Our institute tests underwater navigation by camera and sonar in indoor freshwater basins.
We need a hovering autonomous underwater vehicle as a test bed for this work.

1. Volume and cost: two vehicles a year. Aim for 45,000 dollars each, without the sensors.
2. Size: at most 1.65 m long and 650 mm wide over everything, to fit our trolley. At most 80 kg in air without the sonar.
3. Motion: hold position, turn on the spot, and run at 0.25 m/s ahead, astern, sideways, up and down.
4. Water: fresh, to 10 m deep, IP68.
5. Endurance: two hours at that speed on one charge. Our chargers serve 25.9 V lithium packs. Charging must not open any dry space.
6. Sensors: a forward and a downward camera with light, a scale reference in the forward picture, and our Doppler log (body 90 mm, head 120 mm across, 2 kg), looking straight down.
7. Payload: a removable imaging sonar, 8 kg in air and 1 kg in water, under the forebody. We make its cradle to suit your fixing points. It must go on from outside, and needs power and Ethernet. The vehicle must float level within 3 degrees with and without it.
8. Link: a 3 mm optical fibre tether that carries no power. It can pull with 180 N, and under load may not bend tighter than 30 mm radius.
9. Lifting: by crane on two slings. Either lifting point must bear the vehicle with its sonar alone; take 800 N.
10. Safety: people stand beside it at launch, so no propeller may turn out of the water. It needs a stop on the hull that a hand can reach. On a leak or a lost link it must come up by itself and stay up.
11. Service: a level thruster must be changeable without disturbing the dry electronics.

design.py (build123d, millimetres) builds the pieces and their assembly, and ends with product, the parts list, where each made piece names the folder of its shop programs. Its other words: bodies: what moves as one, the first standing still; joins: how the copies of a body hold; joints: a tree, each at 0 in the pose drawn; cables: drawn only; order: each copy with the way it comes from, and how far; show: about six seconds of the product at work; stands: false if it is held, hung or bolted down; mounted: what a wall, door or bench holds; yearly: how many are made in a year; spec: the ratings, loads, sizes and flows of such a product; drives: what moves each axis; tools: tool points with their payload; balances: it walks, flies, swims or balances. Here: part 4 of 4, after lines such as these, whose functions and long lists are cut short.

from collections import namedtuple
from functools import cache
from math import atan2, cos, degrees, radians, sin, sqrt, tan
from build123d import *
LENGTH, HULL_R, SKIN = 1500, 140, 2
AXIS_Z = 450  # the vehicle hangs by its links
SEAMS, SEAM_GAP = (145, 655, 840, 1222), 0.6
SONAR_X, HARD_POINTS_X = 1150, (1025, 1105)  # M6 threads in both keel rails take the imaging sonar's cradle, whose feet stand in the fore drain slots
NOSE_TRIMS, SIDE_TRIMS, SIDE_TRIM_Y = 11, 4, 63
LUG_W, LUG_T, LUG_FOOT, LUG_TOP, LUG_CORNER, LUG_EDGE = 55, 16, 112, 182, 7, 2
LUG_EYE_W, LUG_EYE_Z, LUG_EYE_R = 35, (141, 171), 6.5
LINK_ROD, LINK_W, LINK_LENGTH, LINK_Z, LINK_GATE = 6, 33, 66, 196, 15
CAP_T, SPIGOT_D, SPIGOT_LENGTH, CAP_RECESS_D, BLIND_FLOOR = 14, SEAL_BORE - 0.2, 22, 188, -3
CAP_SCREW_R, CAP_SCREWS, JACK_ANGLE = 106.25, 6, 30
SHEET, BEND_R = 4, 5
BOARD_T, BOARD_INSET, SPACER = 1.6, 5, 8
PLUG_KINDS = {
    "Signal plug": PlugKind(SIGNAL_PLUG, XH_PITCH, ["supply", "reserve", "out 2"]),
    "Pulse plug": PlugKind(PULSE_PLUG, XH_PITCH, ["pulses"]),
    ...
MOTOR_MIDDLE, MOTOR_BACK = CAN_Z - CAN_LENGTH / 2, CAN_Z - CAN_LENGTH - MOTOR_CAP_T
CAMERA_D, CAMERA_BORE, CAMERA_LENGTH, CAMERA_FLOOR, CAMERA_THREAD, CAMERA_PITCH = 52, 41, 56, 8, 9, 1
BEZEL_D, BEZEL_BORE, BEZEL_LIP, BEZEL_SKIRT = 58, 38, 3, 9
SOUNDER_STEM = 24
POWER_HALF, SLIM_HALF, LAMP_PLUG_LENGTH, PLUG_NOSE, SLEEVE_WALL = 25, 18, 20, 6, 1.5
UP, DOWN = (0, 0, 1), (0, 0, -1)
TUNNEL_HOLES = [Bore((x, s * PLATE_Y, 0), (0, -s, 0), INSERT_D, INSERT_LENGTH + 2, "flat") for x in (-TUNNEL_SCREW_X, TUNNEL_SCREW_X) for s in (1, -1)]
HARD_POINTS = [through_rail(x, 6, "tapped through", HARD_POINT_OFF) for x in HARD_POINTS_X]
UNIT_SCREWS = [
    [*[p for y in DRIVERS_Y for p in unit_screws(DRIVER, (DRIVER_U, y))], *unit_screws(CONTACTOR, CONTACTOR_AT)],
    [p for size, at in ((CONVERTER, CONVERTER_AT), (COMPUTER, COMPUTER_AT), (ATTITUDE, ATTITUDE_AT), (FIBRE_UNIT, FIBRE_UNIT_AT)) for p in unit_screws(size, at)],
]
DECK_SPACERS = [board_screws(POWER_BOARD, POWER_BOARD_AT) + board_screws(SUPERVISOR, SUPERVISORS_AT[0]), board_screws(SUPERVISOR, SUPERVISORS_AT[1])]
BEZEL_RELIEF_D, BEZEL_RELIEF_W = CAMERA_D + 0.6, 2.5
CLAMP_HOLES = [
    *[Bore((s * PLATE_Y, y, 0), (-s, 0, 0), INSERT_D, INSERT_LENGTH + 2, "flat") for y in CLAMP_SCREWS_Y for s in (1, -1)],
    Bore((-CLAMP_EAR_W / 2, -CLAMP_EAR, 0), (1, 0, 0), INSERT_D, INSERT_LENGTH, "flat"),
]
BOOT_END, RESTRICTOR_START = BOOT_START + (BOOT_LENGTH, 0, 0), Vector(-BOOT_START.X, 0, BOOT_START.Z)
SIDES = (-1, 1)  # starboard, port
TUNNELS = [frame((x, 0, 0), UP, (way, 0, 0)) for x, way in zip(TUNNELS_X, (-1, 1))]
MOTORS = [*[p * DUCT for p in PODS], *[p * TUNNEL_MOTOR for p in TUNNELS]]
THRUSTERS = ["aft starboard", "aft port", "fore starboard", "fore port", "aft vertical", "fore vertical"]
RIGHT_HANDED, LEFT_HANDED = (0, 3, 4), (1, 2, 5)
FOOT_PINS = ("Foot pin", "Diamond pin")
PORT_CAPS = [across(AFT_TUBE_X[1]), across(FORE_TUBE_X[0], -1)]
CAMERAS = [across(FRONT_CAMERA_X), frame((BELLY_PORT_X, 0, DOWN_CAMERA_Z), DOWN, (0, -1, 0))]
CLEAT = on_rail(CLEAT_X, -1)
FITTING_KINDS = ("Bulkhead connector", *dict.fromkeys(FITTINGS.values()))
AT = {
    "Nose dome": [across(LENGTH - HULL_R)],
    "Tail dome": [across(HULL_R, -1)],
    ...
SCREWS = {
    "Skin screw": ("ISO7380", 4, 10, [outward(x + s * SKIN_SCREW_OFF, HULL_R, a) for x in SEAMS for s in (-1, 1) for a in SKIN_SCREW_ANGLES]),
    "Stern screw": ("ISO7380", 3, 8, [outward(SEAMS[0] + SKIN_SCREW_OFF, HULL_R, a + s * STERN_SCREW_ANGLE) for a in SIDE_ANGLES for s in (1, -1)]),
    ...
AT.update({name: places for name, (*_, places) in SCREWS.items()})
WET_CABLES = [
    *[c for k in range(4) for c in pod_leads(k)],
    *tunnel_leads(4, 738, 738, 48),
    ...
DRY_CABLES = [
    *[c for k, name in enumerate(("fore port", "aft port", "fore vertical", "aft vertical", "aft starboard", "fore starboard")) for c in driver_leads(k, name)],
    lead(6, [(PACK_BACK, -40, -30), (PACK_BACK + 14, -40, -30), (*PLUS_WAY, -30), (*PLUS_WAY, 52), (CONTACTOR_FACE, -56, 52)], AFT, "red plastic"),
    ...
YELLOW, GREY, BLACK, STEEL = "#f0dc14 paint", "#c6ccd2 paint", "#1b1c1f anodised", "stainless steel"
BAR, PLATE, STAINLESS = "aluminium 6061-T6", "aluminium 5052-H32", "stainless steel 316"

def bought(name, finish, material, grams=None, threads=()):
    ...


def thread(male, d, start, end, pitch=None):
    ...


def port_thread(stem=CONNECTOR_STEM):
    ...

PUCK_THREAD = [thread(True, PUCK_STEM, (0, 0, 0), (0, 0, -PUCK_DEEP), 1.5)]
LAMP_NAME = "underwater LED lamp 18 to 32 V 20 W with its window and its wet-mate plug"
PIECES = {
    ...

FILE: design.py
    "Contactor": bought("DC contactor 80 A, coil 18 to 32 V 2 W", "black plastic", "PBT-GF30 V0", 180),
    "Converter": bought("DC-DC converter 18 to 36 V in, 12 V and 5 V out, 100 W", "aluminium", BAR, 190),
    "Computer": bought("PC/104 computer with serial and camera cards and a resettable fuse for each port, 5 V 15 W", "#3c4a56 paint", BAR, 750),
    "Attitude unit": bought("attitude and heading unit 5 V 0.5 W", "#e07818 paint", BAR, 60),
    "Fibre converter": bought("Ethernet switch with fibre port 5 V 3 W", "#50555a paint", BAR, 120),
    "Fuse block": bought("mini blade fuse block, 2 way 32 V, with fuses of 2 and 3 A", "black plastic", "PBT-GF30 V0", 25),
    "Leak probe": bought("water leak probe 5 V", "#2458a8 plastic", "ABS", 8),
    "Desiccant": bought("silica gel sachet 30 g", "white fabric", "fabric", 30),
    "Spacer": bought("hexagon spacer M3 x 8, male and female", "brass", "brass C360", 2, [thread(True, 3, (0, 0, 0), (0, 0, -SHEET)), thread(False, 3, (0, 0, SPACER), (0, 0, SPACER - 6))]),
    "Camera": bought("board camera with wide lens in a round carrier, 12 V 2 W", "black plastic", "ABS", 60),
    "Echo sounder": bought("echo sounder 500 kHz M10, 12 V 1 W", "black rubber", "PVC", 30, port_thread(SOUNDER_STEM)),
    "Strobe": bought("sealed LED strobe M12, 18 to 32 V 1 W", "#33302a plastic", "PC", 15, PUCK_THREAD),
    "Magnetic switch": bought("sealed latching magnetic main and stop switch M12, off - on - run, two poles of 48 V 1 A", "black plastic", "PVC", 15, PUCK_THREAD),
    "Lamp": bought(LAMP_NAME, BLACK, BAR, 430),
    "Lamp lens": bought(LAMP_NAME, "white plastic", "glass", 22),
    "Lamp plug": bought(LAMP_NAME, STEEL, STAINLESS, 10),
    "Laser pointer": bought("underwater laser pointer 18 to 32 V 5 mW", BLACK, BAR, 16),
    "Tether plug": bought("right-angle underwater fibre connector", "black rubber", STAINLESS, 70),
    "Tether termination": bought("potted strength termination with bend restrictor for a 3 mm fibre tether, 1 kN", "black plastic", "TPU", 20),
    **{name: bought(f"{standard} M{d}x{length}", STEEL, STAINLESS) for name, (standard, d, length, _) in SCREWS.items()},
}
PIECES["Camera housing"]["threads"] = [thread(True, CAMERA_D, (0, 0, 0), (0, 0, -CAMERA_THREAD), CAMERA_PITCH)]
PIECES["Camera bezel"]["threads"] = [thread(False, CAMERA_D, (0, 0, -BEZEL_SKIRT), (0, 0, -BEZEL_RELIEF_W), CAMERA_PITCH)]


def named(name, numbers=None):
    return [f"{name}-{k + 1}" for k in (range(len(AT[name])) if numbers is None else numbers)]


def one(name, k=0):
    return f"{name}-{k + 1}"


def axis_of(place):
    return [round(v, 5) for v in Plane(place).z_dir]


def point_of(place):
    return [round(v, 3) for v in place.position]


def propeller_of(k):
    return one("Right propeller", RIGHT_HANDED.index(k)) if k in RIGHT_HANDED else one("Left propeller", LEFT_HANDED.index(k))


def run(count, k):
    """The numbers of the k-th set of so many copies."""
    return range(count * k, count * (k + 1))


def share(pair, end):
    """The numbers of the aft or the fore housing's copies."""
    return range(end * len(pair[0]), end * len(pair[0]) + len(pair[end]))


def put(name, numbers=None, travel=60, way=1):
    """Steps that bring copies in along their own Z axis (way -1: against it), or from a given direction."""
    steps = {}
    for k in range(len(AT[name])) if numbers is None else numbers:
        direction = [way * v for v in axis_of(AT[name][k])] if way in (1, -1) else way
        steps.setdefault(tuple(direction), []).append(one(name, k))
    return [{"put": some, "from": list(direction), "travel": travel} for direction, some in steps.items()]


def drive(name, numbers=None):
    return put(name, numbers, SCREWS[name][2] + 5)


def plug_in(name, numbers):
    return put(name, numbers, PLUG_NOSE + 2)


def first(name, k=0):
    return [{"put": [one(name, k)]}]


def group(name, steps, direction, travel):
    return [{"group": name, "steps": steps}, {"put": [f"@{name}"], "from": list(direction), "travel": travel}]


def seal(name, numbers):
    return [{"put": [one(name, k)], "from": axis_of(AT[name][k]), "travel": 30} for k in numbers]


def backward(direction):
    return [-v for v in direction]


def motor_steps(k):
    """The stator and the rotor go in from the back; the front bush guides the shaft, and only the drive pin is pressed once the caps have their bushes."""
    out, name = axis_of(MOTORS[k]), THRUSTERS[k]
    front, back = [[*first("Motor cap", n), *put("Bearing bush", [n], 15, -1)] for n in run(2, k)]
    return [
        *first("Motor can", k), *put("Stator", [k], 70, -1), *group(f"{name} front cap", front, out, 20),
        *group(f"{name} rotor", [*first("Shaft", k), *put("Rotor", [k], 70, -1)], backward(out), 130),
        *group(f"{name} rear cap", [*back, *put("Lead bush", [k], 20)], backward(out), 20), *put("Drive washer", [k], 40), *put("Drive pin", [k], 20),
    ]


def propeller_steps(k):
    return [*drive("Hub screw", run(3, k)), {"put": [propeller_of(k)], "from": axis_of(MOTORS[k]), "travel": 120}, *put("Propeller washer", [k], 20), *put("Propeller nut", [k], 20)]


def pod_steps(k):
    side = [0, SIDES[k % 2], 0]
    thruster = [*motor_steps(k), *put("Nozzle", [k], 60), *propeller_steps(k), *put("Thruster bracket", [k], 30, -1), *drive("Bracket screw", run(3, k))]
    return [*group(f"{THRUSTERS[k]} thruster", thruster, side, 60), *drive("Foot screw", run(2, k)), *plug_in("Motor plug", [k]), *put("Cowl", [k], 260, axis_of(MOTORS[k])), *drive("Cowl screw", run(2, k))]


CLAMP_NAMES = ("Camera clamp", "Belly clamp")


def clamp_inserts(k):
    return [len(TUNNELS) * len(TUNNEL_HOLES) + n for n in run(len(CLAMP_HOLES), k)]


def camera_steps(k):
    window = group(f"window {k + 1}", [*first("Camera window", k), *seal("Window O-ring", [k])], axis_of(CAMERAS[k]), 20)
    clamp = group(f"clamp {k + 1}", [*first(CLAMP_NAMES[k]), *put("Insert", clamp_inserts(k), 12)], backward(axis_of(CAMERAS[k])), 90)
    return [*first("Camera housing", k), *put("Camera connector", [k], 20), *put("Camera", [k]), *window, *put("Camera bezel", [k], 20), *clamp, *drive("Clamp screw", [k])]


def end_steps(end):
    """The tail or the nose frame with its tunnel, on the blind cap."""
    name, k, ahead = ("Tail", "Nose")[end], 4 + end, [2 * end - 1, 0, 0]
    motor = group(f"{THRUSTERS[k]} motor", [*motor_steps(k), *drive("Motor screw", run(3, end))], DOWN, 220)
    steps = [*first(("Aft tunnel", "Fore tunnel")[end]), *put("Insert", run(4, end), 12), *motor, *propeller_steps(k)]
    for n, side in enumerate(SIDES):
        steps += put(f"{name} plate", [n], 20, [0, side, 0])
    steps += drive("Tunnel screw", run(4, end))
    if end:
        steps += [*put("Trim bar", travel=60), *drive("Trim bar screw"), *put("Brow foam", None, 90, UP)]
        steps += [*group("down camera", camera_steps(1), DOWN, 80), *group("front camera", [*camera_steps(0), *put("Echo sounder", travel=30), *put("Sounder nut", travel=15)], ahead, 90), *drive("Cradle screw")]
    plugs = [*plug_in("Motor plug", [k]), *plug_in("Slim plug", [0, 1] if end else [])]
    return [*group(f"{name.lower()} frame", steps, ahead, 40), *drive("Plate screw", run(4, end)), *plugs, *put(f"{name} foam", travel=30), *put("Foam washer", run(4, end), 80), *drive("Foam screw", run(4, end))]


def rack_screws(numbers, inward):
    return [{"put": named("Rack screw", numbers), "path": [[36 * v for v in inward], [0, 0, 180]]}]


def board_steps(name, k, plugs):
    return group(f"{name.lower()} {k + 1}", [*first(name, k), *[step for plug, numbers in plugs for step in put(plug, numbers, 15)]], UP, 60)


def supervisor_plugs(k):
    return [(plug, run(len(kind.uses), k)) for plug, kind in PLUG_KINDS.items()]


POWER_PLUGS = [("Driver plug", range(6)), ("Battery plug", [0])]


def cap_steps(name, k, seals):
    return [*first(name, k), *seal("Cap O-ring", run(2, seals))]


def on_cap(name, end):
    """The numbers of the copies that are screwed into the aft or the fore port cap."""
    return [k for k, place in enumerate(AT[name]) if abs(place.position.X - PORT_CAPS[end].position.X) <= CAP_T + 1]


def housing_steps(end):
    """The rack is built on the port cap, the tube slides over it, and the blind cap shuts it."""
    inward = [2 * end - 1, 0, 0]
    steps = [*cap_steps("Port cap", end, end), *[step for name in (*FITTING_KINDS, "Anode") for step in put(name, on_cap(name, end), 30)]]
    tray, deck, units = (("Aft tray", "Driver deck", ("Motor driver", "Contactor")), ("Fore tray", "Computer deck", ("Converter", "Computer", "Attitude unit", "Fibre converter")))[end]
    steps += [*put(tray, None, 40, inward), *rack_screws(run(2, 2 * end), inward)]
    strap = group(f"strap {end + 1}", [*first("Battery strap", end), *put("Strap pad", [end], 80)], UP, 90)
    steps += [*put("Deck grommet", [3 * end], 12), *put(("Thruster pack", "Service pack")[end], None, 90), *strap, *drive("Strap screw", run(2, end))]
    if end:
        steps += [*put("Fuse block"), *drive("Block screw")]
    steps += [*put(deck, None, 40, inward), *rack_screws(run(2, 2 * end + 1), inward), *put("Deck grommet", [] if end else [1, 2], 12)]
    steps += [*[step for unit in units for step in put(unit)], *drive("Unit screw", share(UNIT_SCREWS, end)), *put("Spacer", share(DECK_SPACERS, end), 20)]
    steps += [*([] if end else board_steps("Power board", 0, POWER_PLUGS)), *board_steps("Supervisor board", end, supervisor_plugs(end)), *drive("Board screw", share(DECK_SPACERS, end))]
    steps += [*put("Leak probe", [end], 20), *put("Desiccant", [end], 20), *put("Guide disc", [end], 20), *drive("Guide screw", run(4, end))]
    steps += [*put(("Aft tube", "Fore tube")[end], None, 520, inward), *drive("Cap screw", run(CAP_SCREWS, end))]
    steps += [*group(f"blind cap {end + 1}", cap_steps("Blind cap", end, 2 + end), inward, 40), *drive("Cap screw", run(CAP_SCREWS, 2 + end))]
    return [*group(("aft housing", "fore housing")[end], steps, inward, 600), *drive("Keeper screw", run(3, end))]


def within(name, bay):
    return [k for k, place in enumerate(AT[name]) if SEAMS[bay] < place.position.X < SEAMS[bay + 1]]


SKIN_FOAM = [
    ("Aft upper skin", "Saddle foam", within("Saddle foam", 0), UP), ("Aft lower skin", "Foam block", within("Foam block", 0), DOWN),
    ("Fore upper skin", "Saddle foam", within("Saddle foam", 2), UP), ("Fore lower skin", "Foam block", within("Foam block", 2), DOWN),
    ("Mid lower skin", "Foam block", [], DOWN), ("Mid upper skin", "Foam block", within("Foam block", 1), UP),
]
HATCH_SCREWS = within("Skin screw", 1)


def skin_steps(name, foam, numbers, way):
    steps = [*first(name), *[s for k in numbers for s in put(foam, [k], 130, backward(way))]]
    if name == "Aft upper skin":
        steps += [*put("Strobe", travel=30), *put("Magnetic switch", travel=30), *put("Puck nut", travel=30)]
    return group(name.lower(), steps, way, 180) if numbers else put(name, None, 180, list(way))


def side_rail_steps(k):
    steps = [*first("Side rail", k), *[step for pin in FOOT_PINS for step in put(pin, run(2, k), 20)]]
    return group(f"side rail {k + 1}", steps, axis_of(AT["Side rail"][k]), 30)


COLLAR_NAMES = ("Lamp collar", "Down collar")


def lamp_steps(k):
    side = [0, SIDES[k], 0]
    bar = [*first("Lamp bar", k), *put(COLLAR_NAMES[k], [0], 20, side), *drive("Collar screw", run(2, k))]
    lamp = {"put": [one("Lamp", k), one("Lamp lens", k)], "from": axis_of(AT["Lamp"][k]), "travel": 200}
    laser = [*first("Laser arm", k), *put("Laser pointer", [k], 30), *drive("Laser set screw", [k])]
    return [
        *group(f"lamp bar {k + 1}", bar, side, 30), *drive("Bar screw", run(2, k)), lamp, *drive("Pinch screw", [k]), *plug_in("Lamp plug", [k]),
        *group(f"laser {k + 1}", laser, side, 30), *drive("Arm screw", run(2, k)), *plug_in("Slim plug", [2 + k]),
    ]


ORDER = [
    *first("Keel rail"),
    *put("Frame ring", None, 40, axis_of(AT["Keel rail"][0])),
    *put("Keel rail", [1], 30), *[step for k in (0, 1) for step in side_rail_steps(k)], *drive("Rail screw"),
    *put("Doppler bracket", travel=280), *drive("Doppler bolt"), *put("Doppler nut", travel=15),
    *put("Lifting lug", None, 80, list(UP)), *drive("Lug bolt"), *put("Anode", [2, 3], 20),
    *put("Doppler log", None, 190, -1), *drive("Doppler screw"),
    *[step for k in range(NOSE_TRIMS, len(AT["Trim weight"])) for step in put("Trim weight", [k], 20)], *drive("Wing bolt"),
    *housing_steps(0), *housing_steps(1),
    # The harness is laid in the open frame and stays there: its ends for pods, lamps and lasers hang out of the flank slots before the skins go on.
    *put("Motor socket", travel=20), *put("Slim socket", travel=20),
    *end_steps(0), *end_steps(1),
    *[step for k in range(NOSE_TRIMS) for step in put("Trim weight", [k], 70)], *drive("Trim bolt"),
    *[step for half in SKIN_FOAM[:4] for step in skin_steps(*half)],
    *put("Tail dome", travel=160), *put("Nose dome", travel=300), *drive("Skin screw", [k for k in range(len(AT["Skin screw"])) if k not in HATCH_SCREWS]), *put("Grommet", travel=10),
    *put("Stern plate", travel=20), *drive("Stern screw"),
    *[step for k in range(4) for step in pod_steps(k)],
    *[step for k, side in enumerate(SIDES) for step in put("Vent strip", [k], 40, [0, side, 0])], *drive("Cowl screw", run(2, 4)),
    *lamp_steps(0), *lamp_steps(1),
    *put("Tether plug"), *drive("Plug screw"), *put("Tether termination", travel=20), *put("Tether cleat", travel=20), *drive("Cleat screw"),
    # The middle bay is shut last: its skins come off for every connector, to charge, to trim, and for the keepers.
    # With its keepers out, its dome off, and its end frame unplugged and off, a housing slides out of the hull's end; harness, cowls and other skins stay on.
    *[step for half in SKIN_FOAM[4:] for step in skin_steps(*half)], *drive("Skin screw", HATCH_SCREWS),
    {"put": named("Link"), "path": [[0, 0, (LUG_EYE_Z[1] + LUG_TOP) / 2 - LINK_Z], [40, 0, 0]]},
    *put("Link gate", travel=45), *put("Loop connector", None, 20, UP), *put("Shore plug"),
]

JOINS = [
    *[[one("Stator", k), one("Motor can", k), "glue"] for k in range(6)],
    *[[one("Rotor", k), one("Shaft", k), "glue"] for k in range(6)],
    *[[one("Drive pin", k), one("Shaft", k), "press"] for k in range(6)],
    *[[one(pin, n), one("Side rail", k), "press"] for pin in FOOT_PINS for k in (0, 1) for n in run(2, k)],
    *[[one("Bearing bush", k), one("Motor cap", k), "press"] for k in range(12)],
    *[[one(foam, k), one(name), "glue"] for name, foam, numbers, _ in SKIN_FOAM for k in numbers],
    *[[one(unit, k), one(tray), "glue"] for unit in ("Leak probe", "Desiccant") for k, tray in enumerate(("Aft tray", "Fore tray"))],
    *[[one("Strap pad", k), one("Battery strap", k), "glue"] for k in (0, 1)],
    *[[one("Lead bush", k), one("Motor cap", 2 * k + 1), "press"] for k in range(6)],
    *[[one("Camera", k), one("Camera housing", k), "glue"] for k in (0, 1)],
    *[[one("Camera housing", k), one(CLAMP_NAMES[k]), "clamp"] for k in (0, 1)],
    *[[one("Insert", n), one(name), "press"] for end, name in enumerate(("Aft tunnel", "Fore tunnel")) for n in run(4, end)],
    *[[one("Insert", n), one(CLAMP_NAMES[k]), "press"] for k in (0, 1) for n in clamp_inserts(k)],
    *[[one("Lamp", k), one(COLLAR_NAMES[k]), "clamp"] for k in (0, 1)],
    ["Brow foam-1", "Nose plate-1", "glue"],
    *[[one(plug, n), "Power board-1", "solder"] for plug, numbers in POWER_PLUGS for n in numbers],
    *[[one(plug, n), one("Supervisor board", k), "solder"] for k in (0, 1) for plug, numbers in supervisor_plugs(k) for n in numbers],
    *[[one("Link", k), one("Lifting lug", k), "linked"] for k in (0, 1)],
]

SHAFTS = [f"{name} propeller" for name in THRUSTERS]


def manoeuvre(turns, seconds):
    return {"move": {shaft: 360 * n for shaft, n in zip(SHAFTS, turns)}, "seconds": seconds, "steady": True}


product = {
    "name": "Hovering autonomous underwater vehicle",
    "yearly": 2,
    "pieces": PIECES,
    "bodies": {
        "hull": ["Frame ring-1"],
        **{f"{name} rotor": [one("Shaft", k), one("Rotor", k), one("Drive pin", k), one("Drive washer", k), propeller_of(k), one("Propeller washer", k), one("Propeller nut", k)] for k, name in enumerate(THRUSTERS)},
    },
    "joins": JOINS,
    "joints": [{"name": SHAFTS[k], "type": "hinge", "on": "hull", "moves": f"{name} rotor", "at": point_of(MOTORS[k] * Pos(0, 0, MOTOR_MIDDLE)), "axis": axis_of(MOTORS[k])} for k, name in enumerate(THRUSTERS)],
    # At 3400 rpm the ducted propeller takes 0.57 N m and gives some 45 N, for bursts; the rated torque holds 32 N.
    "drives": [{"joint": SHAFTS[k], "by": [one("Stator", k), one("Rotor", k)], "rated": 0.4, "peak": 0.6, "speed": 3400 * 6, "brake": False} for k in range(6)],
    # The imaging sonar weighs 8 kg in air and about 1 kg in water; it hangs under the forebody in a cradle on the keel rails' hard points, which a straight driver reaches from outside.
    "tools": [{"on": "Keel rail-1", "at": [SONAR_X, 0, AXIS_Z - HULL_R], "payload_kg": 8}],
    "balances": True,
    "stands": False,
    "mounted": named("Link"),  # on the crane's slings, which hold the links upright; in the water it floats free
    # Rails:
    #   thrusters, 25.9 V, 60 A, from the aft pack: contactor, power board (15 A fuse each), six drivers of 10 A peak, and a three-core lead to each motor
    #   service, 25.9 V, 5 A, from the fore pack: converter and, looped from its input, fore supervisor (3 A fuse), and from there each lamp with its laser (1.5 A fuse each)
    #   wet branches, from the same pack through the fuse block: the sonar port (3 A fuse), on a contact that the 12 V sensors leave free, and the power link (2 A fuse)
    #   safety, 25.9 V, 0.2 A, from either pack through a 3 A fuse and diodes (the power link, and the aft pack's auxiliary lead ahead of the contactor): aft supervisor, contactor coil and strobe (1.5 A fuse each)
    #   12 V and 5 V, 1 A and 4 A, from the converter through the computer, with a resettable fuse a port: Doppler log, cameras, echo sounder, fibre converter, attitude unit and depth sensor, in their data leads
    # Main switch: the magnetic switch on the back. At "on" its first pole closes both packs' enable lines, the fore one through the power link; each has its own resistor, so a dead or shorted one leaves the other pack on.
    # Stop: its second pole, closed at "run", lies in series with the contactor's coil.
    # Each driver takes its pulses from the aft supervisor, which hears the computer over the data link; the motors have no brakes or encoders.
    # Each supervisor reads the voltage and the thermistor of the pack in its own housing, through the sense plug.
    # In the water, on a leak, a low or hot pack or a second of silence, the aft one stops the pods and drives both tunnels up (64 N) for a minute; then it opens the contactor, and the strobe flashes on.
    # That needs nothing from the fore housing.
    # Link: fibre from the shore plug through the termination, the tether plug and the fibre penetrator to the fibre converter, which also takes the sonar port's Ethernet.
    "cables": WET_CABLES + DRY_CABLES,
    "order": ORDER,
    # A pod gives its thrust only when it blows out of its mouth, as the hull stands behind it; so each move takes two pods: 64 N of surge or sway, 26 N m of yaw.
    "show": [
        {"light": True, "seconds": 0.5},
        manoeuvre((0, 0, 0, 0, -3, 3), 1.1), manoeuvre((0, 0, 3, -3, -4, 4), 1.2), manoeuvre((-3, 0, 6, -3, -5, 5), 1.2), manoeuvre((-3, 3, 9, -3, -6, 6), 1.2), manoeuvre((-6, 6, 9, -3, -3, 3), 1),
    ],
    # Trim, in fresh water: with cables and foam it weighs 62.7 kg and displaces 63.5 litres; it floats level, with its centre of gravity 10 below its centre of buoyancy.
    # A trim weight is 82 g in water. For the sonar all stay on: five loose foam blocks of 0.22 litres, strapped to its cradle, carry its 1 kg.
    "spec": {
        "size": [LENGTH, None, None], "grams": 70000, "volts": 25.9, "ip": 68,
        "loads": [
            {"on": "Lifting lug-1", "newtons": 800, "way": list(UP)},  # one lug bears the vehicle with its sonar
            *[{"on": one("Motor can", k), "newtons": 45, "way": axis_of(MOTORS[k])} for k in (0, 4)],  # the thrust of a pod and of a tunnel
            {"on": "Keel rail-2", "newtons": 80, "way": list(DOWN), "at": point_of(AT["Keel rail"][1] * Pos(HARD_POINTS[1].at))},  # the sonar in air, all on one hard point
            {"on": "Tether termination-1", "newtons": 180, "way": [-1, 0, 0], "at": point_of(CLEAT * Pos(RESTRICTOR_START))},  # the tether's drag at 1 m/s
        ],
    },
}
